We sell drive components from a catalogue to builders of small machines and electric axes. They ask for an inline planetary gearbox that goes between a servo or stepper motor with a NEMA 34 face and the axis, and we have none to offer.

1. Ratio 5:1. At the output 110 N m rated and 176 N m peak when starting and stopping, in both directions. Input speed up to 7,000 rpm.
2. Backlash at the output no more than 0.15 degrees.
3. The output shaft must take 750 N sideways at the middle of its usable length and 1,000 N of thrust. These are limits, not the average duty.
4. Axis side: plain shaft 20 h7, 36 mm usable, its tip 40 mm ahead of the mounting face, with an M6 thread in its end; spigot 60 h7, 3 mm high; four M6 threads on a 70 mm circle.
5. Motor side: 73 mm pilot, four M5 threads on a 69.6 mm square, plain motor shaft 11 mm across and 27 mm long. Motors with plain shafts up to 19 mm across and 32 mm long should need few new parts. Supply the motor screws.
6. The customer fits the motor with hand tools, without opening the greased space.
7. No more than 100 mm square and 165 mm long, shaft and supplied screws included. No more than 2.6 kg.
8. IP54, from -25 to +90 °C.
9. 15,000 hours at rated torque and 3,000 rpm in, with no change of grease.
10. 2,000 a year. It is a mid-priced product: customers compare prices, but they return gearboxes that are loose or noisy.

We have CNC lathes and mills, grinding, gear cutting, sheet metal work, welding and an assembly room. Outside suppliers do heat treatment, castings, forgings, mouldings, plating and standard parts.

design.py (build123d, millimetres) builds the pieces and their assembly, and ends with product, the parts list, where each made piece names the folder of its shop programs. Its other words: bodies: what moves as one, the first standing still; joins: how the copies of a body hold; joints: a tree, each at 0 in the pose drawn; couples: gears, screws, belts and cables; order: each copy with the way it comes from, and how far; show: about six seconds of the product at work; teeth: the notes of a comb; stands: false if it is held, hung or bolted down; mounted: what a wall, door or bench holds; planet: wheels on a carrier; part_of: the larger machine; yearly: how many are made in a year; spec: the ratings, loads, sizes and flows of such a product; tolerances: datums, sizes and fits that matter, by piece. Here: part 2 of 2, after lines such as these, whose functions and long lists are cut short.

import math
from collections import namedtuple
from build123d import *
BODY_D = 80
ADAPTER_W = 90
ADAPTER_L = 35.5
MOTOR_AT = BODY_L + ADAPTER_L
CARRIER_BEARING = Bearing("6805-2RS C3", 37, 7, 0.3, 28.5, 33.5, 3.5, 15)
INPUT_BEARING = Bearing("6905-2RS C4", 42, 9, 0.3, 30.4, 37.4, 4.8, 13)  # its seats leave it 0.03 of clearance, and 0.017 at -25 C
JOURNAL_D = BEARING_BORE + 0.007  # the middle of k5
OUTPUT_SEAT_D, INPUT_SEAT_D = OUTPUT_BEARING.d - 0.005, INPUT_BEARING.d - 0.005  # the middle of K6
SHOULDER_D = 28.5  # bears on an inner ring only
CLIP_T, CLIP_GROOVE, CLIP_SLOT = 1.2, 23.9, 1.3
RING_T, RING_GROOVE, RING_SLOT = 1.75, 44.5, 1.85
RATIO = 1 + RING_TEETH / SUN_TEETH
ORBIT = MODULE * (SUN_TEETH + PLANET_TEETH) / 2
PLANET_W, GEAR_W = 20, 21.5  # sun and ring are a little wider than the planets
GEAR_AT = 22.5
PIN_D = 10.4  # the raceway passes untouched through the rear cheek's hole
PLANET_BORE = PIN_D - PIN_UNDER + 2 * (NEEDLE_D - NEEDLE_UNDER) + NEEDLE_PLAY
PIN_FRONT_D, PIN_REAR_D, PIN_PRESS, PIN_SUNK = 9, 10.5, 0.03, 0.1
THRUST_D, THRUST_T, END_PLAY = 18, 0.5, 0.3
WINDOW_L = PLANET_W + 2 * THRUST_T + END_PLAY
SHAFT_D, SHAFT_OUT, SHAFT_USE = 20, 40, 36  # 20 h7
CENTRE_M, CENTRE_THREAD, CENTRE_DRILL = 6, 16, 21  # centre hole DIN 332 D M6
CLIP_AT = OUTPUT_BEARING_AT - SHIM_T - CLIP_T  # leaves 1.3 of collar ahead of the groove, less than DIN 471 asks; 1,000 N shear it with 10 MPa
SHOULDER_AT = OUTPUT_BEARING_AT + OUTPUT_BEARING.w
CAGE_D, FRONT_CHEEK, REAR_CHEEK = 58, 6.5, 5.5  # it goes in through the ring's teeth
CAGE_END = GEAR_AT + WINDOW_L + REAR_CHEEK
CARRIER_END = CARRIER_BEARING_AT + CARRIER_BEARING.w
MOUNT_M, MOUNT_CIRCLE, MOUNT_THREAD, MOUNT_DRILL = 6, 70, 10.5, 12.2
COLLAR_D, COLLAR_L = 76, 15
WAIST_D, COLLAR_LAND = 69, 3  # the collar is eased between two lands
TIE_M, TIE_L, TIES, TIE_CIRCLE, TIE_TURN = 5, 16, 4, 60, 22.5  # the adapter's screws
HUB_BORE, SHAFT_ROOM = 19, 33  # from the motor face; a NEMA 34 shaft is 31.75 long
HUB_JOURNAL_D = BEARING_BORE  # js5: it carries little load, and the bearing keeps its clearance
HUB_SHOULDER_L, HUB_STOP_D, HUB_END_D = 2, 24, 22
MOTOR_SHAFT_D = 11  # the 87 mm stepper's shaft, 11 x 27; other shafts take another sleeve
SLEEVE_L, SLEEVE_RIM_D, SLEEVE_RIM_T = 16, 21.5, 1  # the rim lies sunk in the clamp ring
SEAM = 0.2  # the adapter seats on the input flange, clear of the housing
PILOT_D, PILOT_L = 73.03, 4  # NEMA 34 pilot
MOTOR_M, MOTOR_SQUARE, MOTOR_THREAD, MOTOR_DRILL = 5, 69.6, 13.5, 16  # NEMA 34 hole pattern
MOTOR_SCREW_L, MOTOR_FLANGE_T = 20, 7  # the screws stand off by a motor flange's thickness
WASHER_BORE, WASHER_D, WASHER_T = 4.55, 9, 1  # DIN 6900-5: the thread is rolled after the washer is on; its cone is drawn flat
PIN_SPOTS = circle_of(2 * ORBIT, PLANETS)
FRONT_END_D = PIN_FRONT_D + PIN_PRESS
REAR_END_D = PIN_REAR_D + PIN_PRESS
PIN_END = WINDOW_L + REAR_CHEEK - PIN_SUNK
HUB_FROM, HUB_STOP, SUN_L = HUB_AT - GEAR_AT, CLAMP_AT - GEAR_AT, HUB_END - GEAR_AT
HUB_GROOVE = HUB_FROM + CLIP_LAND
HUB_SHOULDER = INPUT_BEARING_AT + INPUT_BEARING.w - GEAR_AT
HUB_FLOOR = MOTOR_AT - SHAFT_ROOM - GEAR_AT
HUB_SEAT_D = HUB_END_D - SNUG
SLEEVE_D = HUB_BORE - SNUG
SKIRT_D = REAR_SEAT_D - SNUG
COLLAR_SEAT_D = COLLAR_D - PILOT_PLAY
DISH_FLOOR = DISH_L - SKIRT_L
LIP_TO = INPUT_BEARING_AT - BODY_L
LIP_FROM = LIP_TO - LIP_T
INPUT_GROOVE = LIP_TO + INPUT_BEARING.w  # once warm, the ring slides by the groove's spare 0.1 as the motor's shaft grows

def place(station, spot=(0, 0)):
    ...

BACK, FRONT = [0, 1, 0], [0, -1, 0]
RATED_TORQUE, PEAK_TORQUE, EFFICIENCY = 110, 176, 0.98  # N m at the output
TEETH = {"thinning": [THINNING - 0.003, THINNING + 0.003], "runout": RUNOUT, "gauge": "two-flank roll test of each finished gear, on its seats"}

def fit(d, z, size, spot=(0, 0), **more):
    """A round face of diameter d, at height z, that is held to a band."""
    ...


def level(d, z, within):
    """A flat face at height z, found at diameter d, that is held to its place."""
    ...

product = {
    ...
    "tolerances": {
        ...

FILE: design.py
        "Input flange": {"general": "ISO 2768-mK", "datums": [[0, (SKIRT_D + COLLAR_D) / 4, 0], [0, SKIRT_D / 2, -2]], "features": [
            fit(SKIRT_D, -2, "js6"), fit(CARRIER_BEARING.d, (DISH_FLOOR + LIP_FROM) / 2, "H6", position=0.022, ra=0.8),
            fit(INPUT_SEAT_D, LIP_TO + INPUT_BEARING.w / 2, "JS6", position=0.022, ra=0.8), fit(COLLAR_SEAT_D, COLLAR_LAND / 2, "js7", position=0.03),
            level(INPUT_BEARING.d - 3, LIP_TO, 0.04), level(RING_GROOVE - 1, INPUT_GROOVE + RING_SLOT, 0.04), level(COLLAR_D - 4, COLLAR_L, 0.05)]},
        "Motor adapter": {"general": "ISO 2768-mK", "datums": [[0, TIE_CIRCLE / 2, COLLAR_L], [0, COLLAR_D / 2, COLLAR_L / 2]], "features": [
            fit(COLLAR_D, COLLAR_L / 2, "H7"), fit(PILOT_D, ADAPTER_L - PILOT_L / 2, "H8", position=0.04), level(BODY_D, SEAM, 0.05)]},
        "Output shaft": {"general": "ISO 2768-mK", "datums": [[0, (JOURNAL_D + SHOULDER_D) / 4, SHOULDER_AT], [0, JOURNAL_D / 2, SHOULDER_AT / 2]], "features": [
            fit(JOURNAL_D, SHOULDER_AT / 2, "js5", ra=0.4), fit(JOURNAL_D, CARRIER_END - 3, "js5", position=0.008, ra=0.4),
            fit(SHAFT_D, -SHAFT_OUT / 2, "h7", position=0.025, ra=0.8), level(CLIP_GROOVE + 0.5, CLIP_AT, 0.05), level(CAGE_D - 2, CAGE_END, 0.1),
            *[{"at": [ORBIT, THRUST_D / 2 - 1, z], "place": 0.05} for z in (GEAR_AT, GEAR_AT + WINDOW_L)],
            *[fit(d, z, "H6", spot, position=0.015) for d, z in ((PIN_FRONT_D, GEAR_AT - FRONT_CHEEK / 2), (PIN_REAR_D, CAGE_END - REAR_CHEEK / 2)) for spot in PIN_SPOTS]]},
        "Planet pin": {"features": [fit(PIN_D, WINDOW_L / 2, "h5", ra=0.2), fit(FRONT_END_D, -FRONT_CHEEK / 2, "js5"), fit(REAR_END_D, PIN_END - 2, "js5"), level(0, PIN_END, 0.05)]},
        "Planet gear": {"teeth": TEETH, "datums": [[0, PLANET_BORE / 2 + 1, 0], [0, PLANET_BORE / 2, PLANET_W / 2]], "features": [
            fit(PLANET_BORE, PLANET_W / 2, "JS5", ra=0.2), level(PLANET_BORE + 2, PLANET_W, 0.02)]},
        "Sun gear": {"general": "ISO 2768-mK", "teeth": TEETH, "datums": [[0, (HUB_JOURNAL_D + SHOULDER_D) / 4, HUB_SHOULDER], [0, HUB_JOURNAL_D / 2, HUB_SHOULDER - 4]], "features": [
            fit(HUB_JOURNAL_D, HUB_SHOULDER - 4, "js5", ra=0.4), level(CLIP_GROOVE + 0.5, HUB_GROOVE, 0.05),
            fit(HUB_BORE, HUB_FLOOR + 4, "H6", position=0.01), fit(HUB_SEAT_D, HUB_STOP + 2, "js6")]},
        "Clamp ring": {"features": [fit(HUB_END_D, 2, "H6")]},
        "Reducing sleeve": {"features": [fit(SLEEVE_D, -SLEEVE_L / 2, "js6"), fit(MOTOR_SHAFT_D, -SLEEVE_L / 2, "H7", position=0.02)]},
    },
    "stands": False,
    "mounted": ["Output flange-1"],
    "part_of": "electric axis",
    "spec": {
        "size": [ADAPTER_W, SHAFT_OUT + MOTOR_AT + MOTOR_FLANGE_T + WASHER_T + MOTOR_M, ADAPTER_W],
        "grams": 2100,
        "ip": 54,
        "celsius": [-25, 90],
        "rpm": 7000,
        "mates": [["Output flange-1", f"PCD {MOUNT_CIRCLE}"], ["Motor adapter-1", "NEMA 34"], ["Output shaft-1", f"M{CENTRE_M}"]],
        # The motor is the customer's; "rated" is the gearbox's own rated input torque
        "work": [{"drive": "input", "by": "motor", "out": "output", "travel": 360 / RATIO, "newtons": 1000 * RATED_TORQUE,
                  "rated": 1000 * RATED_TORQUE / RATIO / EFFICIENCY}],
        "loads": [
            {"on": "Output shaft-1", "newtons": 750, "way": [0, 0, -1], "at": place(SHAFT_USE / 2 - SHAFT_OUT)},
            {"on": "Output shaft-1", "newtons": 1000, "way": BACK, "at": place(-SHAFT_OUT)},
            {"joint": "output", "newton_metres": PEAK_TORQUE},
        ],
    },
}
